**Product**
A self-propelled carrier for molten iron. It collects a full ladle, takes it across the foundry, pours it into a mould and brings the ladle back. It drives in any direction.

**Who needs it**
Iron foundries that pour large moulds standing in rows on the floor, where overhead cranes are the bottleneck. Each vehicle is ordered for one site. We expect 12 a year.

**What it must do**
- Carry 1,000 kg of iron at 1,450 °C, covered on the way.
- Drive forwards, sideways and turn on the spot, at 0.5 m/s or more when laden.
- Pour over mould edges up to 1.8 m high. The stream must stay at least 0.9 m beyond the vehicle's front edge until the ladle is empty.
- Return from fully tipped to upright within 20 s.
- Pick the ladle off a stand 250 mm high and 700 mm wide by itself, when it has stopped within 25 mm of the right spot each way.

**Site limits**
- In travel: 3.3 m long, 2.3 m wide, 2.7 m high.
- 7 t laden.
- Concrete floor with falls of 2% and up to 25 mm out of flat under one wheel; dust and spatter.
- 48 V charging points; one eight-hour shift on a charge.

**Safety**
- People work on all four sides: EN ISO 3691-4 applies.
- Ladle shell below 300 °C.
- With the power dead, staff must be able to right the ladle, lower it, free it for a crane and tow the vehicle.

**Cost**
A premium product. Safety and uptime come before price, but every repair must be possible on site.

**Who makes it**
A steel fabricator with a small machine shop. There is no money for press tools or castings. A simple mould is acceptable only for a part needed by the hundred.

---

**The load moves further than the vehicle may**

I allow 600 kg for the lined ladle, so 1,600 kg full. It must travel inside a 3.3 m vehicle, yet pour 0.9 m beyond it. A fixed mast with the ladle always out would make the vehicle 4.27 m long. A reach truck solves this: two legs straddle the ladle, and the mast runs 1,400 mm forward only to pour. In travel the ladle's axis is at y 2,375, between wheel centres at 203 and 2,627.

At full reach the ladle hangs 1,148 mm ahead of the front wheels: 1,600 × 9.81 × 1.148 = 18.0 kN m of tipping moment. The 190 kg battery sits at the rear and returns 4.0 kN m. The belly plate is 40 mm thick so that it is also a counterweight: 139 kg, 3.3 kN m. The rest of the body must supply the remainder.

**Any direction, from narrow legs**

Four swivelling drive wheels would need four steering drives, and would scrub round under a full ladle at each change of direction. Mecanum wheels change direction without turning. The price is 72 rollers.

Wheel, bearings and motor take 1,053 mm along the axle. Set crosswise, two of them plus the 700 mm stand exceed 2.3 m. So the axles lie lengthwise and each drive lies inside its leg, leaving 890 mm between the reach stops.

Both wheels on a side have the same hand. All three floor motions remain independent, but the rear wheels turn the vehicle with a lever of only 431 mm, against 1,993 at the front.

Each wheel has two rows of nine rollers to share the load. A hard polyurethane rubber tread, 14 mm thick at the middle, is moulded onto an aluminium core; 864 a year justify a simple mould. The side plates are milled 7075. Axles drop in from the rim, so a roller can be changed with the wheel in place.

I estimate 26 kN on each front wheel at full reach. At the shaft's 85 mm seat, 195 mm from the wheel's middle, that is 26,000 × 195 / 60,300 = 84 MPa, hence 42CrMo4. Fatigue at the turning shaft's fillets has still to be calculated.

On a 2% fall with 3% rolling drag, 6 t needs 2.9 kN. Four wheels at 260 N m and 203 mm radius give 5.1 kN forwards. Sideways, to keep straight, the front pair gives only 431 / 1,993 of the rear's push: 3.1 kN in all. The 1.2 kW motor makes 3.8 N m, or 380 through 100:1 before losses.

The rear wheels sit on a beam that rocks 1.5° each way on a 50 mm pin. This takes up 2 × 781 × sin 1.5° = 41 mm of floor error.

**Reach along the legs**

Four combined rollers run in 170 × 70 mast section inside the legs. With 600 mm between front and rear pairs, the full ladle alone puts 21 kN on each front roller. Two module 5 racks keep the trolley square. The drive gives 6 kN at 105 mm/s.

**Low door, high mould**

As the ladle tips, its foot swings 714 mm below its axis, so a 1.8 m mould needs the axis at 2,514. The carriage's top roller would then be at 3,084, so a one-piece mast cannot pass a 2.7 m door. I use two stages.

- Free lift: one 75 mm cylinder raises two chain sheaves, and the carriage moves twice as far, 945 mm. At 160 bar that is 70.7 / 2 = 35 kN.
- Mast lift: two 40 mm plungers, 1,250 mm, 2 × 1,257 × 16 = 40 kN.

Full ladle, arms and carriage come to about 2.4 t, or 24 kN. The mast lift also raises the inner mast, about 28 kN in all. Each cylinder has a load-holding valve and a lowering regulator on its barrel, before any hose.

**Finding, holding and tipping the ladle**

Forks under the ladle would not hold it when tipped. Instead, flat-sided trunnions drop into slotted cradles. Flared horns and ramps lead them in from 55 mm along and 30 across. A switch sees each trunnion before a 22 mm bolt locks it.

The tilt drive gives 2,300 N m, enough for a full ladle with its centre 2,300 / (1,600 × 9.81) = 147 mm off the axis. The resting iron's centre is about 60 mm below it; the shift during a pour must be tested. One motor drives a chain in each arm. A motor per arm would be simpler, but the two could twist the ladle. If one 16B chain carries everything, it pulls 2,300 / 0.0933 = 24.7 kN against 60 kN breaking load. Truck lift chains have five times: 5 × 24.7 = 124 kN. The 16B misses that. A triple one breaks at 160 kN but is 64 mm wider, so the arms, with their shafts and shields, have to be worked out anew to house it.

The arms are S355 plate. A horizontal floor stiffens each one sideways, and 304 shields keep spatter off.

**Heat**

Inside the 8 mm shell are 5 mm of microporous board, 25 mm of insulating castable and 55 mm of alumina castable. I estimate 270 °C at the shell. A welded rim ring keeps the lining in when tipped.

The lid is steel over ceramic fibre. It and its arms need about 300 N m to lift; the cylinder gives 600. It must be open before the ladle can tip.

**Making twelve a year**

Structure is laser- or plasma-cut plate, welded. That asks for flat parts, few bends and threads in thick plate. Bearing seats are turned or milled, and the rocking beam's pivot is bored after welding. Motors, cylinders, guide rollers, bearings, battery, scanners and controls are bought.

**Lines, assembly and service**

Hoses cross to the mast in the left folding carrier, cables and one pilot hose in the right. Those that rise with the mast hang behind it in loops round jockey wheels, which take up the lift.

Weld and paint first, then fit beam, racks and wheels. Drop the mast into the trolley and roll it in from the leg tips. Attachment, lid, body equipment and covers follow. The battery leaves by the side door, and the power pack is reached behind the vent panel.

**Check against the brief**

- Iron, 1,000 kg: met for the lift cylinders and, forwards, for the wheel drives; missed for the tilt chains, which are too weak; the tilt's torque during a pour is to be tested. The lining holds about 1.3 t, so the controller weighs the ladle and only sets down an overfull one.
- Directions and speed: met, 0.64 m/s in travel. With the mast out it creeps at 0.1.
- Travel size: met, 2.98 × 2.09 × 2.41 m over scanners, hoist rings and hose guard.
- Laden mass: met on the budget of 4.4 t plus iron. I estimate the pieces at nearer 5 t empty, still inside 7 t; to be weighed.
- Mould height: met, 2.14 m.
- Stream: met, 1.10 m ahead at full tip, its nearest point.
- Righting: met, 120° at 7°/s takes 17 s.
- Stand: met; the lowest usable one is 215 mm.
- Stopping error: met along the vehicle, 55 mm against 25; across it, not shown even on flat floor. On a 250 mm stand the horns already stand beside the ladle's pads as the vehicle drives in. Round pads would leave about 20 mm; with 15 mm cut off their lower edges, and the 8 mm chamfer carried along the cut, 26 are left: 1 mm over the need, too little for the tolerances of welded ladles and arms. With 25 mm under a front wheel the horns beside it rise by 17 and lean inward, which leaves less than 20: missed there. More room between pads and horns is still to be worked out.
- Floor error: met, 41 mm. Falls: forwards the drive has the force; sideways, 3.1 kN against 2.9 rests on a guessed drag and is to be tested. Tipping is estimated at 11° at full height and reach; to be tested.
- Dust and spatter: a fan blows filtered air into the body, and steel sheets shield the arms and front wheels; neither is proven until a trial in the foundry.
- Cover: partly met. Close under its arms the lid would hang 81 mm above the rim; a 154 mm lug brings it down to 15, of which the hot lining's growth takes 9. It screens but does not seal, and the spout's trough, 55 mm deep, stays open. A seat on the rim that gives with the lining, and a flap over the spout, are to be worked out.
- Shell temperature: to be tested.
- Charging: met, by a 48 V contact plate on the rear face.
- Shift: 19.2 kWh allows 2.4 kW on average; to be tested.
- People: missed. Two diagonal scanners cover four sides, with a contact bumper, but they look 431 and 523 mm above the floor, over a fallen person, and 11 mm of bumper stops too late. Both scanners must come below 200 mm, where the corner wheels are in their way: mounts that keep the view along two sides and still let the wheels out are to be worked out. The model below lacks these mounts, the lid's seat and spout flap, the heavier tilt chains with their arms, the screwed mounts for the guide rollers, and the room for the pick-up across the vehicle; all hold up its release. Assessment to EN ISO 3691-4 is still to be done.
- Dead power: provided for. A cordless drill rights the ladle, a hand pump lowers it and draws the bolts, and the wheel brakes release under deck hatches. Over a 1.8 m mould the drill's socket is 2.7 m up; a standby battery rights the ladle there. To be tested.
- Cost: not costed. Repair on site: rollers, battery and pump come out without dismantling the chassis. The guide rollers of trolley, mast and carriage are welded in, which misses this; screwed mounts for them are still to be worked out.

The weakest point is the front treads. At full reach I expect 11 to 15% squeeze and 10 to 11 MPa on the floor. Open wheels would also catch hot spatter from the front and the side, so 4 mm steel guards close them in down to the bumper, 8 mm clear of the wheel. Each guard comes off with four screws when a roller is to be changed. Below the bumper the treads stay open to what lies on the floor. They need a wheel test at 26 kN before release; if they tear or come loose, the front wheels must be made wider.

design.py (build123d, millimetres) builds the pieces and their assembly, and ends with product, the parts list, where each made piece names the folder of its shop programs. Part 1 of 6:

FILE: design.py
"""Omnidirectional molten-iron ladle carrier: a reach truck on four double-row Mecanum wheels.

x runs across the vehicle, y forward along the legs from the rear face, z up from the floor.
"""

from collections import defaultdict
from contextlib import contextmanager
from functools import cache
from math import acos, asin, atan2, cos, degrees, dist, pi, radians, sin, sqrt, tan

from build123d import *


SIDES = (-1, 1)
CLEAR = {3: 3.4, 4: 4.5, 5: 5.5, 6: 6.6, 8: 9, 10: 11, 12: 13.5, 16: 17.5, 20: 22, 24: 26}
PITCH = {3: 0.5, 4: 0.7, 5: 0.8, 6: 1, 8: 1.25, 10: 1.5, 12: 1.75, 14: 2, 16: 2, 20: 2.5, 24: 3}
KEY_12, KEY_18, KEY_22 = (12, 8, 5, 3.3), (18, 11, 7, 4.4), (22, 14, 9, 5.4)  # DIN 6885: width, height, depth in the shaft, depth in the hub
ONE_KEY, TWO_KEYS = (0,), (90, 270)  # where the keys lie round a shaft, from +x

# Chassis
HALF, LENGTH, SILL, DECK = 985, 2830, 110, 460
BODY_L, CORNER_R = 700, 170
SIDE_T, WEB_T, DECK_T, FLOOR_T, SKIN_T, RIB_T = 10, 8, 6, 12, 4, 8
BELLY_T = 40  # the belly plate is also the counterweight for a full ladle at full reach and height
LEG_IN, LEG_TOP, LEG_OUT = 495, DECK - DECK_T, HALF - SIDE_T
FLOOR_TOP = LEG_TOP + FLOOR_T
SECTION_W, SECTION_H, SECTION_WALL = 170, 70, 20  # mast section, for uprights and reach tracks
WEB_X = LEG_IN + SECTION_H
BAY_X = WEB_X + WEB_T
REAR_CUT, FRONT_CUT = (410, 326), (2412, 295)  # wheel openings in the leg side
ARCH_Z, ARCH_R, NOSE_R, NOSE_Z = 222, 228, 215, 310
CROSS_Y, CROSS_T = (396, 620), 20
TRACK_Y, TRACK_Z = CROSS_Y[1] + CROSS_T, LEG_TOP - SECTION_W / 2
RIB_Y = (1110, 1730)
LEDGE_W, LEDGE_T = 40, 10
BRACE_T, BRACE_WINDOWS = 6, ((905, 240), (1435, 570), (1905, 250), (2265, 130))  # middle and length of each hand hole
DECK_SCREW_Y = (740, 1295, 1875, 2345, 2790)
HATCH_X, HATCH_W, HATCH_GAP, HATCH_SCREW_U = 776, 280, 1, 125
HATCHES = {"Hatch": (200, 80, (880, 1879, 2272)), "Long hatch": (270, 104, (1414,))}  # length, slots and screws from its middle, and its places along the deck
HOIST_Y, HOIST_Z, HOIST_PAD_T = (540, 2060), 398, 25
ARROWS, ARROW_Y, ARROW_Z, ARROW_STEP, ARROW_BACK, ARROW_HALF, ARROW_W = 5, 1688, 271, 106, 58, 66, 26
LIGHT_Y, LIGHT_W, LIGHT_H, LIGHT_OFF, ARROW_T = 1435, 550, 190, 15, 8
LIGHT_HOLES = [(u, v) for u in (-264, -132, 0, 132, 264) for v in (-87, 87)]
RAIL, RAIL_WALL, RAIL_R, RAIL_GAP, EDGE_T = 25, 2, 3, 2, 11
RAIL_X, RAIL_Z = HALF + RAIL_GAP + RAIL / 2, SILL - RAIL / 2
RAIL_Y = (-RAIL_GAP - RAIL / 2, LENGTH + RAIL_GAP + RAIL / 2)
PAD_Y, PAD_X, NOSE_PAD_X, PAD_SCREWS = (500, 1112, 1735), (400, 510), 545, [(-18, 26), (18, 26)]
REAR_SCANNER, FRONT_SCANNER, SCANNER_R, SHELF_T = (985, 2, 464), (-998, 2888, 372), 48, 6  # each stands outside both sides of its corner, and sees along both
CHEEK_Y, CHEEK_Z, CHEEK_T = 2745, (360, 442), 10
# Guards keep spatter off the front wheels; the packer holds the side one clear of the treads
WHEEL_GUARD_Z, SIDE_GUARD_Y, GUARD_PACK_T, GUARD_PACK_W = SILL + 2, (2385, LENGTH - 2), 8, 24
SIDE_GUARD_TOP, SIDE_GUARD_SCREWS = 325, [(2397, 150), (2397, 312), (2610, 312), (2810, 312)]
NOSE_GUARD_X, NOSE_GUARD_TOP = (576, 932, 997), (356, 446)  # its outer corner stays under the scanner's shelf
NOSE_GUARD_SCREWS = [(598, 338), (651, 434), (911, 434), (964, 338)]
SCANNER_SCREWS = [(-25, 0), (25, 0)]
FLOOR_WAY, WALL_WAY, WAY_D = (210, 40, 15), (88, 28, 6), 14  # cable ways: width, height and corner radius, or diameter
LEG_WAY, BAY_WAY, EDGE_WAY, SCANNER_WAY_Z = (781, 665), (200, 90), (240, 90), 34

# Body and console
BAND_Z, KNEE_Y, KNEE_Z, SLOPE, ROOF, BEVEL, HIP_R, CONSOLE_T = 1008, 17, 1044, 39, 1290, 42, 290, 2
INNER = HALF - SKIN_T
BAND_LEAN = degrees(atan2(KNEE_Y - SKIN_T, KNEE_Z - BAND_Z))
RIDGE_Y = KNEE_Y + (ROOF - KNEE_Z) / tan(radians(SLOPE))
DESK = Pos(0, KNEE_Y, KNEE_Z) * Rot(SLOPE, 0, 0)  # underside of the console slope
REAR_DOOR, SIDE_DOOR, VENT = (0, 708, 530, 440), (455, 808, 450, 600), (427, 705, 498, 343)  # centre, width, height
DOOR_GAP, SEAM, DOOR_OPEN, LATCH_TURN, LATCH_L, CAM_T = 2, 2, 104.4, 90, 12.3, 4
REAR_LATCH, SIDE_LATCH = (223, 705), (645, 808)
REAR_SLOT = (696, 918)
REAR_TAB_X, ROOF_TAB_Y, SLOPE_TAB_V, TAB_DROP = (298, 403, 710), (441, 661), 272, 12
VENT_SCREWS = [(VENT[0] + u, VENT[1] + v) for u in (-237, 237) for v in (-118, 118)]
FAN_SCREWS = [(VENT[0] + u, VENT[1] + v) for u in (-105, 105) for v in (-105, 105)]
FAN_FRAME_T, FAN_T, FAN_D, FILTER_T = 6, 40, 236, 12
CLINCH = {4: (5.4, 7.9), 5: (6.4, 8.7)}  # self-clinching nuts: hole and body
SIDE_STOP, SOCKET, SPEAKER = (352, 1176), (478, 1174), (652, 1167)
CHARGE_Z, CHARGE_SCREW_X = 244, 107
PANEL_V, PANEL_W, PANEL_H, PANEL_T = 122, 396, 174, 4
PANEL_SCREWS = [(u, v) for u in (-189, 189) for v in (-78, 78)]
SCREEN_U, SCREEN_W, SCREEN_H = -76, 170, 126
SCREEN_SCREWS = [(u, v) for u in (-92, 92) for v in (-45, 45)]
PANEL_STOP, PANEL_KEY, PANEL_BUTTONS, PANEL_TOGGLES = (152, 50), (92, 52), [(75, 3), (140, 0)], [(u, -48) for u in (46, 100, 154)]
BUTTON_HOLE = 22.5
ISOLATOR = (-261, 127)
POCKET_X, POCKET_W, POCKET_Z, POCKET_Y = 638, 264, 1068, 228
TRAY = (-720, 182, 170, 160)
DESK_SCREWS = [(u, v) for u in (-360, 360) for v in (30, 308)]
LIDAR_Y, POST_H, POST_PLATE_T, POST_SCREWS = 512, 72, 5, [(-32, 0), (32, 0)]

# Mecanum wheels
WHEEL_R, WHEEL_X, ROLLERS, ROLLER_CIRCLE = 203, 781, 9, 165
ROW_W, PLATE_T, PLATE_R, RECESS_R, RECESS = 195, 40, 196, 135, 10
ROLLER_L, AXLE_D, AXLE_L, SEAT_T, NOTCH_D = 176, 20, 216, 8, 28
KEY_NOTCH_D, KEY_NOTCH_L = 22, 75  # in the inner plates, on the axis of each screw of the other row, from its seat
TREAD_T, TREAD_END_T, TREAD_KEYS, TREAD_KEY_R, TREAD_KEY_DEPTH = 14, 10, (-48, -16, 16, 48), 20, 1.5  # grooves in the core key the tread
ROLLER_POCKETS = ((76, 90), (38, 98), (AXLE_D + 0.06, AXLE_L / 2))  # for roller, thrust bearing and axle: width, and floor from the roller's middle
POCKET_RUN = 40  # the pockets run out through the rim
HUB_R, SPIGOT_R, HUB_BORE, BOLT_R, BOLT_PHASE, BOLT_SINK = 100, 65, 85, 88, 30, 18
CAP_R, CAP_H, CAP_SCREW_R, CAP_SEAT = 66, 26, 30, 11
WHEEL_PHASE = (0, 9)
DRIVE_Y, WHEEL_OFF = (430, 2400), 32  # faces that carry the rear and the front drives
HOUSING_R, HOUSING_L, FLANGE_R, FLANGE_T, FLANGE_BOLT_R, REDUCER_BOLT_R = 85, 190, 114, 20, 100, 68
LARGE_TAPER, TAPER = (90, 140, 32, 24), (70, 110, 25, 19)  # ISO 355 bearings 32018, at the wheel, and 32014: bore, outside, width, cup
TAPER_Z, HOUSING_WAIST, LOCK_NUT_H, LOCK_TURN, COLLAR_D, SEAT_FILLET = (-27, -165), -115, 15, 45, 110, 5
BULKHEAD_T, BEAM_TOP, BEAM_GAP, ROCK, BEAM_STAY_Y, PIVOT_D = 30, 320, 15, 1.5, 586, 50
BUSH_D, BUSH_FLANGE_T, SHIM_T, END_PLAY = 60, 5, 3, 0.5  # each pack of shims is picked between 1 and 5, to suit the weldment
PIVOT_SCREW_R, BEAM_PLATE_T, GREASE_WAY = 40, 10, (8.5, 80)  # the grease way: diameter, and where it opens between the bushes
BULKHEAD_FIXTURE = [(u, v) for u in (-150, 150) for v in (-50, 110)]  # holes that hold the plates on the mill
CROSS_FIXTURE = [(u, v) for u in (-80, 80) for v in (-60, 150)]
BEAM_FIXTURE = [(u, v) for u in (-660, -100, 100, 660) for v in (-80, 80)]

# Reach
REACH, GUIDE_D, GUIDE_OFF = 1400, SECTION_W - 2 * SECTION_WALL - 0.8, 10
TROLLEY_X, TROLLEY_T, TROLLEY_Y, TROLLEY_ROLLER_Y, BUFFER_D, BUFFER_H = 455, 30, (660, 1410), (740, 1340), 40, 20
MODULE, PINION_TEETH, BACKLASH, RACK_H, RACK_W, RACK_TEETH = 5, 20, 0.6, 50, 40, 96
RACK_TOP = TRACK_Z - SECTION_W / 2
PINION_Y, PINION_Z = 1260, RACK_TOP - RACK_H + MODULE - MODULE * PINION_TEETH / 2
RACK_Y, RACK_L = PINION_Y - 3.5 * pi * MODULE, round(RACK_TEETH * pi * MODULE)
RACK_SCREWS, RACK_SCREW_DROP = (140, 460, 780, 1100, 1420), 18
SHAFT_D, REACH_SHAFT_HALF, PINION_W, PINION_L = 40, 562, 35, 70
GEAR_SCREWS = {"reach": [(u, v) for u in (-78, 78) for v in (-40, 40)], "tilt": [(u, v) for u in (-40, 40) for v in (-82, 82)]}
GEAR_W, REACH_ROTOR, TILT_ROTOR = 130, (-20, 147), (-28, 165)  # each motor's axis, forward and up from its output
UCF208, UCF212 = (40, 130, 102, 15, 51, 16, 36), (60, 175, 143, 18, 68, 19, 48)  # bore, square, bolt square, flange, length, bolt hole, housing
ROLLER_SEAT, SPIGOT_L, TROLLEY_TOP = 60, 30, 425  # each guide roller is welded into a bored seat, from behind
TROLLEY_FIXTURE, CARRIAGE_FIXTURE = [(y, z) for y in (820, 1170) for z in (160, 340)], [(y, z) for y in (1010, 1130) for z in (690, 1230)]
STOP_EDGE, STOP_NOSE = 15, 70  # the reach stop's rim round its screws, and its height behind the buffer
STOP_SCREWS = [(LEG_IN + STOP_EDGE, TRACK_Z + side * (SECTION_W - SECTION_WALL) / 2) for side in SIDES]

# Mast
MAST_Y, INNER_Y, OUTER_X, INNER_X, CARRIAGE_X = 1030, 1070, 385, 270, 230
MAST_REAR, MAST_FRONT = MAST_Y - SECTION_W / 2, MAST_Y + SECTION_W / 2
INNER_REAR, INNER_FRONT = INNER_Y - SECTION_W / 2, INNER_Y + SECTION_W / 2
OUTER_Z, INNER_Z, TIE_Z, TIE_T, CAP_T, PLATE_30 = 150, 260, 2218, 40, 50, 30
CAP_Z = TIE_Z + TIE_T
MAST_BOLTS = [(u, z) for u in (-40, 40) for z in (200, 640)]
BOSS_L = OUTER_X - GUIDE_OFF - INNER_X - SECTION_H
OUTER_TIE_Z, OUTER_TIE_Y, INNER_TIE_Z, INNER_TIE_Y, INNER_ROLLER_Z = (270, 1090), (725, 780), 810, 885, (340, 880)
SHELF_HALF, SHELF_FRONT, FOOT_REAR, STOP_W, STOP_T = 215, 1076, 915, 50, 40  # the inner foot's shelf and the carriage's stops beside it
FOOT_T, STUD_L, ANCHOR_L = 50, 24, 75  # inner foot, and the threads of sheave studs and chain anchors
LIFT, RAM_X, RAM_Y, RAM_TOP = 1250, 384, 895, 2158
ROD_SCREW_HEAD, ROD_SCREW_L = 33.6, 70  # ISO 10642 M16, flush in the cap
STAY_Z, STAY_SCREWS, STAY_SLOT_Y = 1861, (-28, 28), (867, 979)
COUPLER_H, BALL_Z, BALL_R, COUPLER_STUD = 60, 42, 15, 24  # each lift cylinder stands between two ball couplers, so that it takes no side load
RAM_FOOT, ROD_TOP = OUTER_Z + COUPLER_H, CAP_Z - COUPLER_H
FORK_X, FORK_W, FORK_T, FORK_DEPTH, TONGUE_W, RAM_FLOAT = 430, 84, 40, 17, 16, 8  # the cap moves 6 under a full ladle
VALVE_BLOCK_L, VALVE_BLOCK_Z, REGULATOR_X, REGULATOR_D, REGULATOR_L = 76, (10, 80), -58, 18, 14  # on each lift barrel, from its foot
HANGER_X, HANGER_T, HOSE_SHEAVE, HOSE_SHEAVE_L = 245, 25, (912, 2106), 72
GUARD_Y, GUARD_FRONT, GUARD_HALF, GUARD_Z = 936, 1015, 61, (1840, 2015, 2312, 2410)
FREE_DOWN, FREE_UP = 215, 730
CROSSHEAD_Z, CROSSHEAD_HALF, CROSSHEAD_H, CHAIN_X, CHAIN_R, FREE_RAM_TOP = 1180, 65, 60, 95, 72, 990
GROOVE_X, GROOVE_W = 160, 48  # the lines lie beside the chains
MAST_ENCODER, FREE_ENCODER = (345, 817), (135, 1090)
MAST_ENCODER_SCREWS, FREE_ENCODER_SCREWS = [(-48, 0), (48, 0)], [(-48, -35), (48, -35)]
# Behind the mast each bundle of lines hangs in a loop; a jockey wheel rides in it and rises half as far as the mast
JOCKEY_X, JOCKEY_Y, JOCKEY_Z, JOCKEY_R, JOCKEY_L = 125, 790, 350, 85, 81
SLIDER, JOCKEY_ROD_D, JOCKEY_RODS = (110, 40, 80), 16, [(-35, -25), (35, -25)]
LOOP_HALF, LINE_CLAMP_H, LINE_CLAMP_SCREWS = 90, 20, [(0, -14), (0, -34)]
FEED_X, FEED_Z, VALVE_Z = -55, 698, 50  # the free lift cylinder's feed pipe and load-holding valve, from its foot

# Line carriers
BODY_PIVOT, MAST_PIVOT, LINK_1, LINK_2 = (750, 1135), (938, 1778), 612, 1250
CARRIER_X, LINK_2_W, LINK_R, LINK_T, LUG_T, PIN_D = 590, 90, 30, 4, 8, 16
LINK_1_W, LINK_GATE = LINK_2_W + 2 * LINK_T + 2, 240  # the lower link straddles the upper, so that the lines bend in one plane
LINK_1_X, LINK_2_X = CARRIER_X - LINK_1_W / 2, CARRIER_X - LINK_2_W / 2
LINE_R, TIE_BAR_Y, TIE_BAR_Z = 80, 1088, 1440  # the lines' least radius where they flex, and the bar that holds them to the mast
ELBOW_PIN_D = PIN_D + 0.04  # pressed into the lower link
STRAP_T, STRAP_W, STRAP_U = 3, 60, {"Lower link": (230,), "Upper link": (490, 870)}  # the lines are tied to these straps
CLIP_D, CLIP_T, CLIP_GROOVE, PIN_END = 12, 1.3, 1.35, 4  # DIN 6799 12
CARRIER_ARM_Y, WALL_WAY_Z = MAST_PIVOT[0] + BODY_PIVOT[0] - BODY_L, BODY_PIVOT[1] + LINE_R

# Carriage, backrest and lid
CARRIAGE_Z, CARRIAGE_ROLLER_Z = (INNER_Z + FREE_DOWN, CAP_Z - FREE_UP), (760, 1310, 1450)
BAR_Y, BAR_T, BAR_H, BAR_Z, BACKREST_X, BACKREST_T = 1222, 40, 120, (720, 1210), 560, 10
ANCHOR_BAR_Z, RAIL_BAR_Z, RAIL_BAR_H, BACKREST_REAR, BACKREST_TAB_Z = 690, 1530, 94, 1140, (1300, 1440, 1582, 1695)
HANG_Y, HANG_X, HANG_D = 1358, 400, 30
BOBBIN, HOSE_GUIDE = (1195, 1500), (1052, 1630)
GUIDE_PLATE_Z, GUIDE_PLATE_H, GUIDE_PLATE_T, GUIDE_SCREWS, SPOOL_L, SPOOL_WAIST_R = 1553, 40, 10, [(-15, 0), (15, 0)], 61, 17
LID_PIVOT, LID_OPEN, LID_ARM_X, LID_TUBE, LID_Z, LID_R = (1190, 1630), 75, 115, 42, 1518, 345  # the lid closes to 15 above the rim, since the hot lining grows
LID_LAYERS, LID_RING_R = (5, 10, 3), 295  # plate, fibre board, and the ring that holds the board by its rim, outside the ladle's mouth
LID_LEVER_X, LID_LEVER, LID_LEVER_ANGLE, LID_RAM_FOOT, LID_BEARING_T = 418, 120, -25, (1310, 1305), 25
LID_BEARING_X, LID_BEARING_SCREW_Z = LID_LEVER_X + 21, (1520, 1556)
LID_SCREWS, LID_STUD_R, LID_STUDS = [(u, 1660) for u in (-56, 0, 56)], 318, 6

# Tilting attachment
BACK_Y, BACK_T, BACK_HALF, BACK_Z = 1465, 25, 540, (682, 1294)
ROOT_Y, ROOT_T, ROOT_BOLT_X, ROOT_BOLT_Z = BACK_Y + BACK_T, 25, 512, (730, 905, 1050, 1205)
ARM_X, ARM_T, ARM_COVER_X, ARM_COVER_T, ARM_FLOOR_Z, ARM_FLOOR_T, ARM_END = 450, 16, 590, 16, 747, 15, 2530
ARM_POSTS, ARM_RIB_Y = [(1570, 1190), (1760, 1060), (2000, 880), (2505, 880)], (1647, 1949, 2299)
SHIELD_X, SHIELD_TIP_X, SHIELD_JOG, SHIELD_T, SHIELD_FOOT = 650, 710, 2200, 2, 745
SHIELD_LINE = [(1500, 1250), (1690, 1250), (1878, 995), (2550, 995)]
SHIELD_SLOTS, SLOT_Y, SLOT_STEP = [(1118, 13), (1021, 17), (924, 40), (827, 40)], 1540, 16  # height and count of each row
SHIELD_SCREW_Y = (1663, 1798, 1932, 2067)
SHIELD_TOP_SCREWS = [(ARM_X + ARM_T / 2, y, SHIELD_LINE[k][1]) for y, k in ((1600, 0), (2450, 3))]
TILT_Y, TILT_Z, TILT, GRIP = 2375, 880, 120, 50
CHAIN_PITCH, SPROCKET_TEETH, CHAIN_SPAN, SPROCKET_X, TILT_SHAFT_HALF = 25.4, (11, 23), 775, 563, 588  # ISO 606 16B-1
DRIVE_SHAFT_Y, SMALL_HUB, LARGE_HUB, STUB_D = TILT_Y - CHAIN_SPAN, (66, -43, 23), (100, -29, 26), 60  # each hub: diameter and ends
TURNBUCKLES = (220, 550)  # along the upper and the lower strand: they take up wear and time the two cradles to each other, and never reach a wheel
HAND_AXIS = (DRIVE_SHAFT_Y + TILT_ROTOR[0], TILT_Z + TILT_ROTOR[1])  # the tilt's hand shaft ends behind a slot of the left shield
HAND_SHAFT_D, HAND_SHAFT_L, HAND_STUB_X, HAND_STUB_D, HAND_STUB_L, HAND_KEY, HAND_SOCKET_L = 20, 650, 10, 12, 20, 6, 8
HEAT_SCREEN_LINE, HEAT_SCREEN_Z, HEAT_SCREEN_T = [(240, 1642), (312, 1706), (ARM_X, 1706), (ARM_X, 1760)], (740, 1140), 1.5
HEAT_SCREEN_SCREWS = [(1740, 790), (1740, 1100)]
JAW_X, JAW_T, JAW_R, STUB_FLANGE_T, STUB_END, BOLT_D = 361, 45, 115, 25, 676, 22
HORN_HALF, FLARE, FLARE_H, RAMP, RAMP_H = 100, 30, 60, 25, 65  # the cradle's horns lead a ladle in from 55 along and 30 across
SEAT_SWITCH_D, SEAT_SWITCH_Z, JAW_FOOT = 18, 18, 112
JAW_SCREWS = [(u, v) for u in (-72, 72) for v in (-40, 40)]
TRUNNION_W, TRUNNION_H, TRUNNION_T, FOOT_TAPER, FOOT_H, PAD_T, PAD_R, PAD_CHAMFER = 100, 150, 40, 25, 60, 20, 150, 8
SLOT_PLAY, PAD_PLAY, BOLT_HOLE = 1, 7, 28  # each side of a trunnion, between pad and cradle, and round the bolt: ladles differ
PAD_FIXTURE = [(-55, 0), (55, 0)]  # holes that hold the pad on the mill; the trunnion covers them
PAD_CUT = 15  # off the pad's lower edge, so that the horns pass beside it on a low stand

# Ladle
LADLE_Z, LADLE_H, LADLE_FOOT_R, LADLE_RIM_R, SHELL_T, LADLE_BASE_T, LINING_T = 250, 1240, 305, 350, 8, 12, 55
LUG_Z = 1362
BOARD_WALL, SAFETY_T, SAFETY_FLOOR, LINING_FLOOR = 5, 25, 50, 130  # board, safety lining, and the levels of its floor and of the working lining's
RIM_RING_R, RIM_RING_T, RING_GAP, JOINT_T, SPOUT_HALF = 285, 10, 4, 25, 100  # the ring that holds the linings in, and the fibre joint under it
SPOUT_H, SPOUT_ANGLE, SHELL_ARC = 80, 18, 179.98  # the notch for the spout, and the turn of each half shell

# Equipment in the body
GEAR_PLATE_Y, GEAR_PLATE_T, GEAR_PLATE_SCREW_X = 230, 5, (-440, 0, 440)
GEAR_FOOT_Y = GEAR_PLATE_Y + 28
CONTROLS = {  # width, height, depth, and places on the mounting plate
    "Servo driver": (50, 170, 110, [(-480 + 70 * k, 860) for k in range(6)]),
    "Vehicle controller": (160, 110, 50, [(30, 880)]),
    "Safety controller": (90, 110, 100, [(190, 880)]),
    "Radio receiver": (90, 110, 45, [(300, 880)]),
    "Converter": (110, 170, 55, [(440, 860)]),
    "Pump controller": (160, 150, 70, [(-440, 620)]),
    "Terminal rail": (240, 110, 50, [(-235, 620)]),
    "Contactor": (70, 110, 70, [(-72, 620), (200, 620), (5, 620)]),  # the first and the third in series for the drives, the second for the charge contacts
    "Precharge unit": (40, 110, 60, [(72, 620)]),
    "Main fuse": (45, 110, 45, [(127, 620)]),
    "Control fuse": (30, 110, 45, [(465, 620)]),
}
VALVE_BOARD, VALVE_BOARD_W, VALVE_BOARD_H, STANDOFF_H, BOARD_T = (330, 620), 150, 90, 12, 1.6
VALVE_TERMINAL_V, ARROW_PLUG = 35, (-262, 64)
VALVE_TERMINALS = {"supply": -50, "controller": 0, "valves": -30, "left arrows": 15, "right arrows": 35, "fan": 55}
VALVE_LEADS, COVER_SIZE = {"supply": (-1, 5), "controller": (-1, 5), "valves": (1, 9), "left arrows": (1, 5), "right arrows": (1, 5), "fan": (1, 4)}, (170, 110, 45)  # row and diameter of each lead
VALVE_BOARD_HOLES = [(u, v) for u in (-69, 69) for v in (-39, 39)] + [(5, 0)]
BATTERY, BATTERY_SIZE, BATTERY_FOOT, BATTERY_SCREWS = (540, 455), (720, 360, 480), (796, 320, 8), [(380, v) for v in (-130, 130)]
BATTERY_Z, BATTERY_RAIL_T = FLOOR_TOP + 45, 20  # it slides out over the sill of the side door
HAND_PUMP, HAND_PUMP_SCREWS = (-150, 165), [(-70, 0), (70, 0)]  # just inside the rear door
PUMP, PUMP_SCREWS = (-500, 460), [(u, v) for u in (-330, 330) for v in (-140, 140)]
COILS = [-272 + 32 * k for k in range(8)]  # along the power pack's valve block; the last two are the pilot coils of mast lift and free lift
STANDBY, STANDBY_SIZE, STANDBY_SCREWS = (-10, 460), (170, 260, 210), [(u, v) for u in (-100, 100) for v in (-90, 90)]
BOXES = {"Hose manifold": (120, 60, 40, -160), "Sensor box": (90, 60, 35, 160)}  # width, height, depth, and x on the back plate
BOX_Z = 1241

X, Y, Z = Vector(1, 0, 0), Vector(0, 1, 0), Vector(0, 0, 1)
ON_FLOOR, HANGING = (Align.CENTER, Align.CENTER, Align.MIN), (Align.CENTER, Align.CENTER, Align.MAX)


# ---------------------------------------------------------------- frames and features

def facing(point, way, x_dir=None):
    """A frame at a point, with its z along a direction."""
    way = Vector(way).normalized()
    return Plane(origin=point, z_dir=way, x_dir=x_dir or (Y if abs(way.X) > 0.9 else X - way * way.X)).location


def lengthwise(side, x, thick):
    """Frame of an upright plate that is drawn in y and z, from x outward on that side."""
    return facing((x if side > 0 else -x - thick, 0, 0), X)


def crosswise(y, thick, side=1):
    """Frame of an upright plate that is drawn in x and z, from y forward."""
    return facing((0, y + thick * (side > 0), 0), -Y * side, X * side)


def level(z, thick=0, side=1):
    """Frame of a plate that is drawn in x and y, from z upward; the left one lies on its back."""
    return facing((0, 0, z + thick * (side < 0)), Z * side, X * side)


def ring(radius, count, start=0):
    return [(radius * cos(radians(start + 360 * k / count)), radius * sin(radians(start + 360 * k / count))) for k in range(count)]


def square(size):
    return [(u * size / 2, v * size / 2) for u in SIDES for v in SIDES]


def about(centre, points):
    return [(centre[0] + u, centre[1] + v) for u, v in points]


def both(half):
    """A symmetric outline from its right half."""
    return half + [(-p[0], *p[1:]) for p in reversed(half)]


def outline(*corners, mode=Mode.ADD):
    """A polygon in the open sketch; a third number rounds that corner."""
    with BuildSketch() as shape:
        Polygon(*[c[:2] for c in corners], align=None)
        for c in corners:
            if len(c) > 2:
                fillet(shape.vertices().sort_by_distance((*c[:2], 0))[0], c[2])
    add(shape.sketch, mode=mode)


def patch(u0, u1, v0, v1, radius=0, mode=Mode.ADD):
    with Locations(((u0 + u1) / 2, (v0 + v1) / 2)):
        if radius:
            RectangleRounded(u1 - u0, v1 - v0, radius, mode=mode)
        else:
            Rectangle(u1 - u0, v1 - v0, mode=mode)


def window(u, v, width, height, radius, mode=Mode.SUBTRACT):
    patch(u - width / 2, u + width / 2, v - height / 2, v + height / 2, radius, mode)


def holes(d, points, mode=Mode.SUBTRACT):
    with Locations(*points):
        Circle(d / 2, mode=mode)


def bores(d, depth, frames):
    """Holes that enter the open part against the z of each frame."""
    with Locations(*frames):
        Cylinder(d / 2, depth, align=HANGING, mode=Mode.SUBTRACT)


def block(x0, x1, y0, y1, z0, z1, mode=Mode.ADD):
    with Locations(((x0 + x1) / 2, (y0 + y1) / 2, (z0 + z1) / 2)):
        Box(x1 - x0, y1 - y0, z1 - z0, mode=mode)


def rod(d, z0, z1, frame=Location(), mode=Mode.ADD):
    with Locations(frame * Pos(0, 0, z0)):
        Cylinder(d / 2, z1 - z0, align=ON_FLOOR, mode=mode)


def profile(*corners):
    """Half section (radius, z) of a round piece; a third number chamfers that corner."""
    points = []
    for before, c, after in zip(corners[-1:] + corners[:-1], corners, corners[1:] + corners[:1]):
        ways = [(Vector(*p[:2]) - Vector(*c[:2])).normalized() for p in (before, after)]
        points += [(c[0] + w.X * c[2], c[1] + w.Y * c[2]) for w in ways] if len(c) > 2 else [c]
    with BuildSketch(Plane.XZ) as half:
        Polygon(*points, align=None)
    return half.sketch


def hub_keyway(bore, key, z0, z1, turns=ONE_KEY):
    with Locations(*[Rot(0, 0, turn) for turn in turns]):
        block(0, bore / 2 + key[3], -key[0] / 2, key[0] / 2, z0, z1, Mode.SUBTRACT)


def shaft_keyway(d, key, z, length, turns=ONE_KEY):
    """Closed keyways, with their middles at z."""
    with BuildSketch(*[Plane(Rot(0, 0, turn) * facing((d / 2 - key[2], 0, z), X, Z)) for turn in turns]) as slot:
        SlotOverall(length, key[0])
    extrude(slot.sketch, key[1], mode=Mode.SUBTRACT)


def corner_at(part, radius, z):
    """The round edge of a turned piece that has this radius and height."""
    return part.edges().sort_by(lambda edge: edge.distance_to((0, radius, z)))[0]


def grille(centre, half_height, half_width, tip, step, slot):
    """Level slots that fill a hexagon."""
    rows = int(half_height // step)
    for k in range(-rows, rows + 1):
        with Locations((centre[0], centre[1] + k * step)):
            SlotOverall(round(2 * (half_width - (half_width - tip) * abs(k) / rows)), slot, mode=Mode.SUBTRACT)


def bent_strip(line, thick, radii):
    """Section of a bent sheet: it lies to the left of the line, and each corner has an inner radius."""
    points = [Vector(*p) for p in line]
    ways = [(b - a).normalized() for a, b in zip(points, points[1:])]
    normals = [Z.cross(w) for w in ways]
    near, far = [line[0]], [tuple(points[0] + normals[0] * thick)[:2]]
    for k, radius in enumerate(radii):
        left = ways[k].cross(ways[k + 1]).Z > 0
        corner = points[k + 1] + (normals[k] + normals[k + 1]) * (thick / (1 + normals[k].dot(normals[k + 1])))
        near.append((*line[k + 1], radius + thick * left))
        far.append((corner.X, corner.Y, radius + thick * (not left)))
    outline(*near, line[-1], tuple(points[-1] + normals[-1] * thick)[:2], *reversed(far))


# ---------------------------------------------------------------- chassis

def chevron(k):
    tip, half = ARROW_Y - k * ARROW_STEP, ARROW_HALF
    return [(tip, ARROW_Z, 6), (tip - ARROW_BACK, ARROW_Z + half, 6), (tip - ARROW_BACK - ARROW_W, ARROW_Z + half, 4), (tip - ARROW_W, ARROW_Z, 6),
            (tip - ARROW_BACK - ARROW_W, ARROW_Z - half, 4), (tip - ARROW_BACK, ARROW_Z - half, 6)]


def make_leg_side():
    with BuildPart() as part:
        with BuildSketch():
            outline((CORNER_R, REAR_CUT[1]), (*REAR_CUT, 8), (REAR_CUT[0], SILL), (FRONT_CUT[0], SILL), (*FRONT_CUT, 8), (LENGTH, FRONT_CUT[1]),
                    (LENGTH, LEG_TOP), (BODY_L, LEG_TOP), (BODY_L, DECK), (CORNER_R, DECK))
            for k in range(ARROWS):
                outline(*chevron(k), mode=Mode.SUBTRACT)
            holes(CLEAR[24], [(y, HOIST_Z) for y in HOIST_Y])
            holes(8, SIDE_GUARD_SCREWS)
        extrude(amount=SIDE_T)
    return part.part


def make_leg_web():
    notch = (CROSS_Y[0] + CROSS_T, CROSS_Y[1])
    with BuildPart() as part:
        with BuildSketch():
            outline((SKIN_T, SILL), (notch[0], SILL), (notch[0], BEAM_TOP + BEAM_GAP, 6), (notch[1], BEAM_TOP + BEAM_GAP, 6), (notch[1], SILL),
                    (LENGTH, SILL), (LENGTH, LEG_TOP), (SKIN_T, LEG_TOP))
            holes(116, [(PINION_Y, PINION_Z)])  # the pinion goes on through it
            holes(CLEAR[10], [(RACK_Y + u, RACK_TOP - RACK_SCREW_DROP) for u in RACK_SCREWS])
        extrude(amount=WEB_T)
    return part.part


def make_cross_plate():
    """The pin's seats in both plates are bored in line, after welding."""
    with BuildPart() as part:
        with BuildSketch():
            patch(-WEB_X, WEB_X, SILL, LEG_TOP)
            for side in SIDES:
                window(side * 250, 290, 260, 190, 40)
            holes(PIVOT_D, [(0, WHEEL_R)])
            holes(CLEAR[6], about((0, WHEEL_R), CROSS_FIXTURE))
            holes(8, about((0, WHEEL_R), ring(PIVOT_SCREW_R, 3, 90)))
        extrude(amount=CROSS_T)
    return part.part


def make_belly_plate():
    with BuildPart() as part:
        with BuildSketch():
            patch(-WEB_X, WEB_X, SKIN_T, CROSS_Y[0])
            holes(WAY_D, [EDGE_WAY])
        extrude(amount=BELLY_T)
    return part.part


def make_leg_floor():
    with BuildPart() as part:
        with BuildSketch():
            patch(BAY_X, LEG_OUT, TRACK_Y + 10, DRIVE_Y[1] - BULKHEAD_T)
            holes(12, [(WHEEL_X, y) for y in (900, 1430, 2050)])
        extrude(amount=DECK_T)
    return part.part


def leg_section(foot):
    """It carries the ledges, and the brace flush between them."""
    patch(BAY_X, LEG_OUT, foot, LEG_TOP - LEDGE_T)
    patch(BAY_X + LEDGE_W + 2, LEG_OUT - LEDGE_W - 2, foot, LEG_TOP - BRACE_T)


def make_leg_rib():
    with BuildPart() as part:
        with BuildSketch():
            leg_section(SILL + DECK_T)
            window((BAY_X + LEG_OUT) / 2, 285, 310, 230, 50)
        extrude(amount=RIB_T)
    return part.part


def drive_seat(x):
    holes(2 * HOUSING_R + 0.1, [(x, WHEEL_R)])
    holes(12, about((x, WHEEL_R), ring(FLANGE_BOLT_R, 8, 22.5)))


def make_bulkhead():
    with BuildPart() as part:
        with BuildSketch():
            leg_section(SILL)
            holes(2 * (BEAM_TOP - WHEEL_R), [(WHEEL_X, WHEEL_R)], Mode.ADD)
            drive_seat(WHEEL_X)
            window(WHEEL_X, 385, 300, 50, 20)
            holes(CLEAR[6], about((WHEEL_X, WHEEL_R), BULKHEAD_FIXTURE))
        extrude(amount=BULKHEAD_T)
    return part.part


NOSE_WAY = (948, FRONT_SCANNER[2] + SCANNER_WAY_Z)


def make_leg_nose():
    with BuildPart() as part:
        with BuildSketch():
            patch(BAY_X, LEG_OUT, NOSE_Z, LEG_TOP)
            holes(2 * NOSE_R, [(WHEEL_X, WHEEL_R)])
            holes(WAY_D, [NOSE_WAY])
            holes(6, NOSE_GUARD_SCREWS)
        extrude(amount=DECK_T)
    return part.part


def make_ledge():
    with BuildPart() as part:
        block(-LEDGE_W / 2, LEDGE_W / 2, BODY_L, LENGTH - DECK_T, 0, LEDGE_T)
        bores(6, LEDGE_T, [Pos(0, y, LEDGE_T) for y in DECK_SCREW_Y])
    return part.part


LEDGE_X = (BAY_X + LEDGE_W / 2, LEG_OUT - LEDGE_W / 2)


def hatch_screws(piece):
    return [(u * HATCH_SCREW_U, v * HATCHES[piece][1]) for u in SIDES for v in SIDES]


HATCH_SCREWS = [p for piece, (_, _, places) in HATCHES.items() for y in places for p in about((HATCH_X, y), hatch_screws(piece))]


def make_leg_brace():
    """Welded between the ledges, it closes the leg to a box, which the wheel twists, and carries the hatches."""
    with BuildPart() as part:
        with BuildSketch():
            patch(BAY_X + LEDGE_W, LEG_OUT - LEDGE_W, BODY_L, DRIVE_Y[1])
            for y, length in BRACE_WINDOWS:
                window(HATCH_X, y, 210, length, 25)
            holes(6, HATCH_SCREWS)
        extrude(amount=BRACE_T)
    return part.part


def make_deck():
    with BuildPart() as part:
        with BuildSketch():
            patch(LEG_IN, HALF, BODY_L, LENGTH)
            for length, _, places in HATCHES.values():
                for y in places:
                    window(HATCH_X, y, HATCH_W + 2 * HATCH_GAP, length + 2 * HATCH_GAP, 5 + HATCH_GAP)
            holes(CLEAR[6], [(x, y) for x in LEDGE_X for y in DECK_SCREW_Y])
        extrude(amount=DECK_T)
    return part.part


def hatch(piece):
    """It lies flush in the deck, and is lifted by its two slots."""
    length, inset, _ = HATCHES[piece]
    with BuildPart() as part:
        with BuildSketch():
            RectangleRounded(HATCH_W, length, 5)
            with Locations(*[(0, side * inset) for side in SIDES]):
                SlotOverall(96, 14, mode=Mode.SUBTRACT)
            holes(CLEAR[6], hatch_screws(piece))
        extrude(amount=DECK_T)
    return part.part


def make_hatch():
    return hatch("Hatch")


def make_long_hatch():
    return hatch("Long hatch")


def mast_section():
    """The channel's back lies on the x axis, and it opens toward +y."""
    with BuildSketch() as section:
        patch(-SECTION_W / 2, SECTION_W / 2, 0, SECTION_H)
        patch(-SECTION_W / 2 + SECTION_WALL, SECTION_W / 2 - SECTION_WALL, SECTION_WALL, SECTION_H, mode=Mode.SUBTRACT)
    return section.sketch


def make_reach_track():
    with BuildPart() as part:
        extrude(mast_section(), LENGTH - TRACK_Y)
        bores(10, 30, [Pos(z - TRACK_Z, WEB_X - x, LENGTH - TRACK_Y) for x, z in STOP_SCREWS])
    return part.part


def make_reach_stop():
    """It is screwed to the ends of the track's flanges, close to the buffer, and its heel bears on the leg's web."""
    nose, low, high = TROLLEY_X + (TROLLEY_T - BUFFER_D) / 2 - 5, STOP_SCREWS[0][1] - STOP_EDGE, STOP_SCREWS[1][1] + STOP_EDGE
    with BuildPart() as part:
        with BuildSketch():
            outline((nose, TRACK_Z - STOP_NOSE / 2, 10), (LEG_IN, low, 10), (BAY_X, low, 10), (BAY_X, high, 10), (LEG_IN, high, 10), (nose, TRACK_Z + STOP_NOSE / 2, 10))
            holes(CLEAR[10], STOP_SCREWS)
        extrude(amount=15)
    return part.part


def make_hoist_pad():
    with BuildPart() as part:
        with BuildSketch():
            RectangleRounded(130, 84, 10)
            holes(24, [(0, 0)])
        extrude(amount=HOIST_PAD_T)
    return part.part


def make_body_floor():
    with BuildPart() as part:
        with BuildSketch():
            outline(*both([(LEG_OUT, BODY_L), (LEG_OUT, SKIN_T, CORNER_R - SKIN_T)]))
            for place in both([LEG_WAY]) + [BAY_WAY]:
                window(*place, *FLOOR_WAY)
            holes(10, about(PUMP, PUMP_SCREWS))
            holes(8, [(x, GEAR_FOOT_Y) for x in GEAR_PLATE_SCREW_X] + about(HAND_PUMP, HAND_PUMP_SCREWS) + about(STANDBY, STANDBY_SCREWS))
        extrude(amount=FLOOR_T)
    return part.part


def make_battery_rail():
    """The battery's foot slides under the hook at its inner end, and is screwed down at the door."""
    inner, outer, hook = BATTERY[0] - BATTERY_FOOT[0] / 2, BATTERY[0] + BATTERY_FOOT[0] / 2 + 10, BATTERY_Z + BATTERY_FOOT[2] + 0.5
    with BuildPart() as part:
        with BuildSketch():
            outline((inner - 25, FLOOR_TOP), (outer, FLOOR_TOP), (outer, BATTERY_Z, 8), (inner, BATTERY_Z), (inner, hook), (inner + 18, hook), (inner + 28, hook + 4),
                    (inner + 28, hook + 20, 6), (inner - 25, hook + 20, 10))
        extrude(amount=BATTERY_RAIL_T)
        bores(10, 18, [facing((BATTERY[0] + BATTERY_SCREWS[0][0], BATTERY_Z, BATTERY_RAIL_T / 2), Y)])
    return part.part


def make_front_wall():
    with BuildPart() as part:
        with BuildSketch():
            outline(*both([(INNER, FLOOR_TOP), (INNER, ROOF - BEVEL), (INNER - BEVEL, ROOF)]))
            for side in SIDES:
                window(side * CARRIER_X, WALL_WAY_Z, *WALL_WAY)
        extrude(amount=SKIN_T)
    return part.part


def make_arrow():
    """It fills a chevron in the leg's side, and stands 2 back from the face."""
    with BuildPart() as part:
        with BuildSketch():
            outline(*chevron(0))
            offset(amount=-0.25)
        extrude(amount=ARROW_T)
    return part.part


def make_arrow_lens():
    with BuildPart() as part:
        with BuildSketch():
            RectangleRounded(LIGHT_W - 10, LIGHT_H - 44, 5)
        extrude(amount=4)
    return part.part


def make_arrow_board():
    with BuildPart() as part:
        with BuildSketch():
            Rectangle(LIGHT_W, LIGHT_H)
            holes(4.3, LIGHT_HOLES)
        extrude(amount=BOARD_T)
    return part.part


def mitred_rail(length, start, end):
    """Square tube along x; its outer face looks toward -y."""
    with BuildPart() as part:
        with BuildSketch(Plane.XY.offset(-RAIL / 2)):
            outline((-start * RAIL / 2, -RAIL / 2), (length + end * RAIL / 2, -RAIL / 2), (length - end * RAIL / 2, RAIL / 2), (start * RAIL / 2, RAIL / 2))
        extrude(amount=RAIL)
        with BuildSketch(Plane.YZ.offset(-RAIL)):
            RectangleRounded(RAIL, RAIL, RAIL_R)
            RectangleRounded(RAIL - 2 * RAIL_WALL, RAIL - 2 * RAIL_WALL, RAIL_R - RAIL_WALL, mode=Mode.SUBTRACT)
        extrude(amount=length + 2 * RAIL, mode=Mode.INTERSECT)
    return part.part


RAIL_LENGTHS = {"Rear": 2 * RAIL_X, "Side": RAIL_Y[1] - RAIL_Y[0], "Nose": RAIL_X - LEG_IN}


def make_rear_rail():
    return mitred_rail(RAIL_LENGTHS["Rear"], 1, 1)


def make_side_rail():
    return mitred_rail(RAIL_LENGTHS["Side"], 1, 1)


def make_nose_rail():
    return mitred_rail(RAIL_LENGTHS["Nose"], 1, 0)


def make_safety_edge(which):
    with BuildPart() as part:
        with BuildSketch(Plane.YZ.offset(-RAIL / 2)):
            outline((-RAIL / 2, -10), (-RAIL / 2, 10), (-RAIL / 2 - EDGE_T, 8, 6), (-RAIL / 2 - EDGE_T, -8, 6))
        extrude(amount=RAIL_LENGTHS[which] + RAIL / 2 * (1 if which == "Nose" else 2))
    return part.part


def make_bumper_pad():
    with BuildPart() as part:
        with BuildSketch():
            patch(-35, 35, 0, 50, 4)
            holes(8, PAD_SCREWS)
        extrude(amount=RAIL)
    return part.part


def make_bumper_bracket():
    with BuildPart() as part:
        with BuildSketch():
            patch(-35, 35, -RAIL - RAIL_GAP + 4, 50, 6)
            holes(CLEAR[8], PAD_SCREWS)
        extrude(amount=8)
    return part.part


CORNER = (HALF - CORNER_R, CORNER_R)
SHELF_REACH = dist(CORNER, REAR_SCANNER[:2])


def make_corner_shelf():
    with BuildPart() as part:
        with BuildSketch():
            Circle(SCANNER_R)
            patch(-SCANNER_R, SCANNER_R, 0, 100)
            holes(2 * CORNER_R, [(0, SHELF_REACH)])
            holes(CLEAR[5], SCANNER_SCREWS)
        extrude(amount=SHELF_T)
    return part.part


def make_nose_shelf():
    """It butts on the leg's nose and the cheek; the scanner on it turns its back to the corner."""
    side, nose = -HALF - CHEEK_T - FRONT_SCANNER[0], LENGTH - FRONT_SCANNER[1]
    with BuildPart() as part:
        with BuildSketch():
            Circle(SCANNER_R)
            outline((side, nose), (side + 60, nose), (side + 60, -20, 20), (30, 30), (side, 0))
            holes(CLEAR[5], ring(SCANNER_SCREWS[1][0], 2, 45))
        extrude(amount=SHELF_T)
    return part.part


def make_scanner_cheek():
    with BuildPart() as part:
        with BuildSketch():
            patch(CHEEK_Y, LENGTH, *CHEEK_Z, 5)
        extrude(amount=CHEEK_T)
    return part.part


def make_side_guard():
    with BuildPart() as part:
        with BuildSketch():
            patch(*SIDE_GUARD_Y, WHEEL_GUARD_Z, SIDE_GUARD_TOP)
            holes(CLEAR[8], SIDE_GUARD_SCREWS)
        extrude(amount=SKIN_T)
    return part.part


def make_guard_packer():
    """It closes the gap behind the side guard, above the wheel and at its rear."""
    (rear, front), low, top = SIDE_GUARD_Y, WHEEL_GUARD_Z, SIDE_GUARD_TOP
    with BuildPart() as part:
        with BuildSketch():
            outline((rear, low), (rear + GUARD_PACK_W, low), (rear + GUARD_PACK_W, top - GUARD_PACK_W), (front, top - GUARD_PACK_W), (front, top), (rear, top))
            holes(CLEAR[8], SIDE_GUARD_SCREWS)
        extrude(amount=GUARD_PACK_T)
    return part.part


def make_nose_guard():
    """The hub cap turns in its hole."""
    (inner, step_x, outer), (corner, top) = NOSE_GUARD_X, NOSE_GUARD_TOP
    with BuildPart() as part:
        with BuildSketch():
            outline((inner, WHEEL_GUARD_Z), (outer, WHEEL_GUARD_Z), (outer, corner), (step_x, corner), (step_x, top), (inner, top))
            holes(2 * CAP_R + 12, [(WHEEL_X, WHEEL_R)])
            holes(CLEAR[6], NOSE_GUARD_SCREWS)
        extrude(amount=SKIN_T)
    return part.part


# ---------------------------------------------------------------- body and console

SLOPE_N = Vector(0, -sin(radians(SLOPE)), cos(radians(SLOPE)))
BAND_N = Vector(0, -cos(radians(BAND_LEAN)), sin(radians(BAND_LEAN)))
HIP_N = (SLOPE_N + X).normalized()
SIDE_TOP = KNEE_Z + (CORNER_R - KNEE_Y) * tan(radians(SLOPE)) - BEVEL / cos(radians(SLOPE))


@cache
def body_form():
    """The room inside skin and console: every sheet of theirs lies on one of its faces."""
    with BuildPart() as hip:
        with Locations((INNER, 0, BAND_Z)):
            Box(5000, 5000, 5000)
        split(bisect_by=Plane((0, SKIN_T, BAND_Z), z_dir=BAND_N), keep=Keep.BOTTOM)
        split(bisect_by=Plane((INNER - BEVEL, KNEE_Y, KNEE_Z), z_dir=HIP_N), keep=Keep.BOTTOM)
        fillet(hip.edges().sort_by(lambda e: e.distance_to((INNER, 0, BAND_Z)))[0], HIP_R)
    with BuildPart() as wedge:
        with BuildSketch(Plane.YZ):
            outline((-100, SILL), (BODY_L, SILL), (BODY_L, ROOF), (RIDGE_Y, ROOF), (-100, KNEE_Z - (100 + KNEE_Y) * tan(radians(SLOPE))))
        extrude(amount=HALF, both=True)
    with BuildPart() as form:
        with BuildSketch(Plane.XY.offset(SILL)):
            outline(*both([(INNER, BODY_L), (INNER, SKIN_T, CORNER_R - SKIN_T)]))
        extrude(amount=ROOF)
        for side in SIDES:
            split(bisect_by=Plane((side * INNER, 0, ROOF - BEVEL), z_dir=(side, 0, 1)), keep=Keep.BOTTOM)
        for limit in (wedge.part, hip.part, hip.part.mirror(Plane.YZ)):
            add(limit, mode=Mode.INTERSECT)
    return form.part


def looking(shape, way):
    return [f for f in shape.faces().filter_by(GeomType.PLANE) if f.normal_at().dot(Vector(way).normalized()) > 0.9999]


def reach_in_form(frame, radius):
    """Where a line along z, at that radius on the frame's x, enters and leaves the body's room."""
    ends = body_form().find_intersection_points(Axis(frame * Pos(radius - 0.01, 0, 0)))
    return sorted((frame.inverse() * Pos(point)).position.Z for point, _ in ends)


def rolled_corner(cuts, radius, thick, spans):
    """Rolled sheet whose edges stand square to it: each cut is a frame on the axis, with the sheet's two ends there."""
    with BuildPart() as corner:
        for cut, span in zip(cuts, spans):
            with BuildSketch(Plane(cut * Rot(90, 0, 0))):
                patch(radius - 5, radius + thick + 5, *span)
        loft()
        rod(2 * (radius + thick), -2 * ROOF, 2 * ROOF, cuts[0], Mode.INTERSECT)
        rod(2 * radius, -2 * ROOF, 2 * ROOF, cuts[0], Mode.SUBTRACT)
    return corner.part


def make_rear_skin():
    radius, turns = CORNER_R - SKIN_T, range(0, 91, 9)
    cuts = [Pos(*CORNER) * Rot(0, 0, turn - 90) for turn in turns]
    spans = [(ARCH_Z + sqrt(ARCH_R ** 2 - (CORNER[0] + radius * sin(radians(turn)) - WHEEL_X) ** 2), reach_in_form(cut, radius)[1] - 0.5) for turn, cut in zip(turns, cuts)]
    corner = rolled_corner(cuts, radius, SKIN_T, spans)
    with BuildPart() as part:
        with BuildSketch(Plane.XZ):
            outline(*both([(WEB_X, SILL), (WEB_X, ARCH_Z + 100), (CORNER[0], ARCH_Z + 100), (CORNER[0], spans[0][1])]))
            with BuildSketch() as arches:
                holes(2 * ARCH_R, [(side * WHEEL_X, ARCH_Z) for side in SIDES], Mode.ADD)
                patch(-WEB_X, WEB_X, 0, DECK, mode=Mode.SUBTRACT)
            add(arches.sketch, mode=Mode.SUBTRACT)
        extrude(amount=-SKIN_T)
        add([corner, corner.mirror(Plane.YZ)])
        with BuildSketch(Plane.XZ):
            window(*REAR_DOOR, 20, Mode.ADD)
            with Locations(REAR_SLOT):
                SlotOverall(70, 28, rotation=90)
            holes(CLEAR[5], [(side * x, BAND_Z - TAB_DROP) for side in SIDES for x in REAR_TAB_X], Mode.ADD)
            holes(CLEAR[8], [(side * CHARGE_SCREW_X, CHARGE_Z) for side in SIDES], Mode.ADD)
            holes(50, [(0, CHARGE_Z)], Mode.ADD)
        extrude(amount=-SKIN_T, mode=Mode.SUBTRACT)
        rod(WAY_D, 0, SHELF_REACH - CORNER_R + 20, facing(Vector(REAR_SCANNER) + Z * SCANNER_WAY_Z, Vector(*CORNER) - Vector(*REAR_SCANNER[:2])), Mode.SUBTRACT)
    return part.part

SLOPE_TAB = tuple((DESK * Pos(0, SLOPE_TAB_V, -BEVEL - TAB_DROP)).position)[1:]
SIDE_TAB_SCREWS = [(y, ROOF - BEVEL - TAB_DROP) for y in ROOF_TAB_Y] + [SLOPE_TAB]


def side_panel():
    """Blank of a side panel, drawn in y and z."""
    top = ROOF - BEVEL
    with BuildSketch() as blank:
        outline((CORNER_R, DECK), (BODY_L, DECK), (BODY_L, top), (CORNER_R + (top - SIDE_TOP) / tan(radians(SLOPE)), top), (CORNER_R, SIDE_TOP))
        patch(CORNER_R + 15, BODY_L - 10, DECK, DECK + SEAM, mode=Mode.SUBTRACT)
        holes(CLEAR[5], SIDE_TAB_SCREWS)
        holes(BUTTON_HOLE, [SIDE_STOP])
    return blank.sketch


def make_left_panel():
    with BuildPart() as part:
        with BuildSketch():
            add(side_panel())
            window(*VENT, 6)
        extrude(amount=SKIN_T)
    return part.part


SOCKET_SCREWS, SPEAKER_SCREWS = about(SOCKET, [(-44, 26), (44, -26)]), about(SPEAKER, [(0, -42), (0, 42)])


def make_right_panel():
    with BuildPart() as part:
        with BuildSketch():
            add(side_panel())
            window(*SIDE_DOOR, 10)
            window(*SOCKET, 70, 44, 6)
            holes(4, SOCKET_SCREWS + SPEAKER_SCREWS)
            grille(SPEAKER, 27, 24, 8, 9, 4)
        extrude(amount=SKIN_T)
    return part.part


def door(opening, radius, latch):
    with BuildPart() as part:
        with BuildSketch():
            window(*opening[:2], opening[2] - 2 * DOOR_GAP, opening[3] - 2 * DOOR_GAP, radius - DOOR_GAP, Mode.ADD)
            holes(BUTTON_HOLE, [latch])
        extrude(amount=SKIN_T)
    return part.part


def make_rear_door():
    return door(REAR_DOOR, 20, REAR_LATCH)


def make_side_door():
    return door(SIDE_DOOR, 10, SIDE_LATCH)


def make_door_stop():
    with BuildPart() as part:
        with BuildSketch():
            patch(-14, 14, -25, 25, 4)
        extrude(amount=SKIN_T)
    return part.part


def make_vent_panel():
    with BuildPart() as part:
        with BuildSketch():
            window(*VENT[:2], VENT[2] - 3, VENT[3] - 3, 5, Mode.ADD)
            grille(VENT[:2], 108, 112, 28, 12, 7)
            holes(CLEAR[5], VENT_SCREWS)
        extrude(amount=SKIN_T)
    return part.part


def make_fan_frame():
    """The fan comes away with the vent panel, and the power pack's filler, filter and valves lie behind the opening."""
    with BuildPart() as part:
        with BuildSketch():
            window(*VENT[:2], VENT[2] + 12, VENT[3] + 40, 10, Mode.ADD)
            window(*VENT[:2], VENT[2] - 46, VENT[3] - 20, 20)
            holes(5, VENT_SCREWS)
        extrude(amount=FAN_FRAME_T)
    return part.part


POCKET_V = ((POCKET_Z - KNEE_Z) / sin(radians(SLOPE)), (POCKET_Y - KNEE_Y) / cos(radians(SLOPE)))
DESK_NUTS = about((0, PANEL_V), PANEL_SCREWS) + DESK_SCREWS


def make_console_top():
    with BuildPart() as blank:
        extrude(looking(body_form(), SLOPE_N)[0], 10, both=True)
        block(BEVEL - INNER, INNER - BEVEL, RIDGE_Y - 20, BODY_L, ROOF - 20, ROOF + 10)
    with BuildPart() as part:
        with BuildSketch(Plane.YZ):
            bent_strip([(KNEE_Y, KNEE_Z), (RIDGE_Y, ROOF), (BODY_L, ROOF)], CONSOLE_T, [3])
        extrude(amount=INNER - BEVEL, both=True)
        add(blank.part, mode=Mode.INTERSECT)
        with BuildSketch(DESK):
            window(0, PANEL_V, PANEL_W - 32, PANEL_H - 14, 6, Mode.ADD)
            window(*TRAY, 20, Mode.ADD)
            patch(POCKET_X - POCKET_W / 2, POCKET_X + POCKET_W / 2, *POCKET_V, 2)
            holes(BUTTON_HOLE, [ISOLATOR], Mode.ADD)
            holes(CLINCH[4][0], DESK_NUTS, Mode.ADD)
        extrude(amount=CONSOLE_T, mode=Mode.SUBTRACT)
        with BuildSketch(Plane.XY.offset(ROOF)):
            holes(CLEAR[6], about((0, LIDAR_Y), POST_SCREWS), Mode.ADD)
            holes(30, [(0, LIDAR_Y)], Mode.ADD)
        extrude(amount=CONSOLE_T, mode=Mode.SUBTRACT)
    return part.part


def make_console_band():
    """The strip between skin and slope: it rolls round each hip and runs up to the ridge."""
    arc, hip = BAND_N.get_angle(HIP_N), looking(body_form(), HIP_N)[0]
    start = looking(body_form(), BAND_N)[0].vertices().sort_by(Axis.X)[-1].center()
    cuts = [facing(start - BAND_N * HIP_R, BAND_N.cross(HIP_N), BAND_N) * Rot(0, 0, arc * k / 10) for k in range(11)]
    spans = [reach_in_form(cut, HIP_R) for cut in cuts]
    first, last = ([(cuts[k] * Pos(HIP_R, 0, z)).position for z in spans[k]] for k in (0, -1))
    ridge = [v.center() for v in hip.vertices().sort_by(Axis.Y)[-2:].sort_by(Axis.Z)]
    with BuildPart() as wing:
        add(rolled_corner(cuts, HIP_R, CONSOLE_T, spans))
        extrude(Face(Wire.make_polygon([last[0], Vector(INNER, CORNER_R, SIDE_TOP), *ridge, last[1]])), CONSOLE_T, HIP_N)
    with BuildPart() as part:
        extrude(Face(Wire.make_polygon([*first, *[Vector(-p.X, p.Y, p.Z) for p in reversed(first)]])), CONSOLE_T, BAND_N)
        add([wing.part, wing.part.mirror(Plane.YZ)])
    return part.part


def make_console_bevel():
    mitre = BEVEL * tan(radians(SLOPE / 2))
    with BuildPart() as part:
        with BuildSketch():
            outline((RIDGE_Y + mitre, 0), (BODY_L, 0), (BODY_L, BEVEL * sqrt(2)), (RIDGE_Y, BEVEL * sqrt(2)))
        extrude(amount=CONSOLE_T)
    return part.part


def console_tab(lean):
    """It laps the console's rim and hangs inside the skin, which lies on its +x side."""
    with BuildPart() as part:
        with BuildSketch(Plane.XZ):
            bent_strip([(0, -28), (0, 0), (-26 * sin(radians(lean)), 26 * cos(radians(lean)))], 3, [3])
        extrude(amount=20, both=True)
        bores(CLINCH[5][0], 3, [facing((0, 0, -TAB_DROP), X)])
    return part.part


def make_rear_tab():
    return console_tab(BAND_LEAN)


def make_side_tab():
    return console_tab(45)


def make_pocket():
    front, top = KNEE_Y + POCKET_V[0] * cos(radians(SLOPE)), KNEE_Z + POCKET_V[1] * sin(radians(SLOPE))
    with BuildPart() as part:
        with BuildSketch(Plane.YZ):
            bent_strip([(POCKET_Y, top), (POCKET_Y, POCKET_Z), (front, POCKET_Z)], CONSOLE_T, [2])
        extrude(amount=POCKET_W / 2, both=True)
    return part.part


def make_pocket_cheek():
    back, low, rise = POCKET_Y + 8, POCKET_Z - 8, tan(radians(SLOPE))
    with BuildPart() as part:
        with BuildSketch():
            outline((KNEE_Y + (low - KNEE_Z) / rise, low), (back, low, 4), (back, KNEE_Z + (back - KNEE_Y) * rise))
        extrude(amount=CONSOLE_T)
    return part.part


def make_tray_floor():
    with BuildPart() as part:
        with BuildSketch():
            RectangleRounded(TRAY[2] + 30, TRAY[3] + 30, 20)
        extrude(amount=CONSOLE_T)
    return part.part


def make_operator_panel():
    with BuildPart() as part:
        with BuildSketch():
            RectangleRounded(PANEL_W, PANEL_H, 6)
            window(SCREEN_U, 0, SCREEN_W + 1, SCREEN_H + 1, 2)
            holes(CLEAR[4], PANEL_SCREWS)
            holes(4, about((SCREEN_U, 0), SCREEN_SCREWS))
            holes(BUTTON_HOLE, [PANEL_STOP, PANEL_KEY] + PANEL_BUTTONS + PANEL_TOGGLES)
        extrude(amount=PANEL_T)
    return part.part


def make_lidar_post():
    with BuildPart() as part:
        revolve(profile((15, 0, 1), (45, 0, 1), (45, POST_H, 1), (15, POST_H, 1)))
        bores(CLEAR[6], POST_H, [Pos(u, v, POST_H) for u, v in POST_SCREWS])
    return part.part


def make_post_plate():  # it stiffens the roof under the scanner's post
    with BuildPart() as part:
        with BuildSketch():
            RectangleRounded(300, 300, 30)
            holes(WAY_D, [(0, 0)])
            holes(CLEAR[6], POST_SCREWS)
        extrude(amount=POST_PLATE_T)
    return part.part


def ears(height):
    return [(0, side * (height / 2 + 8)) for side in SIDES]
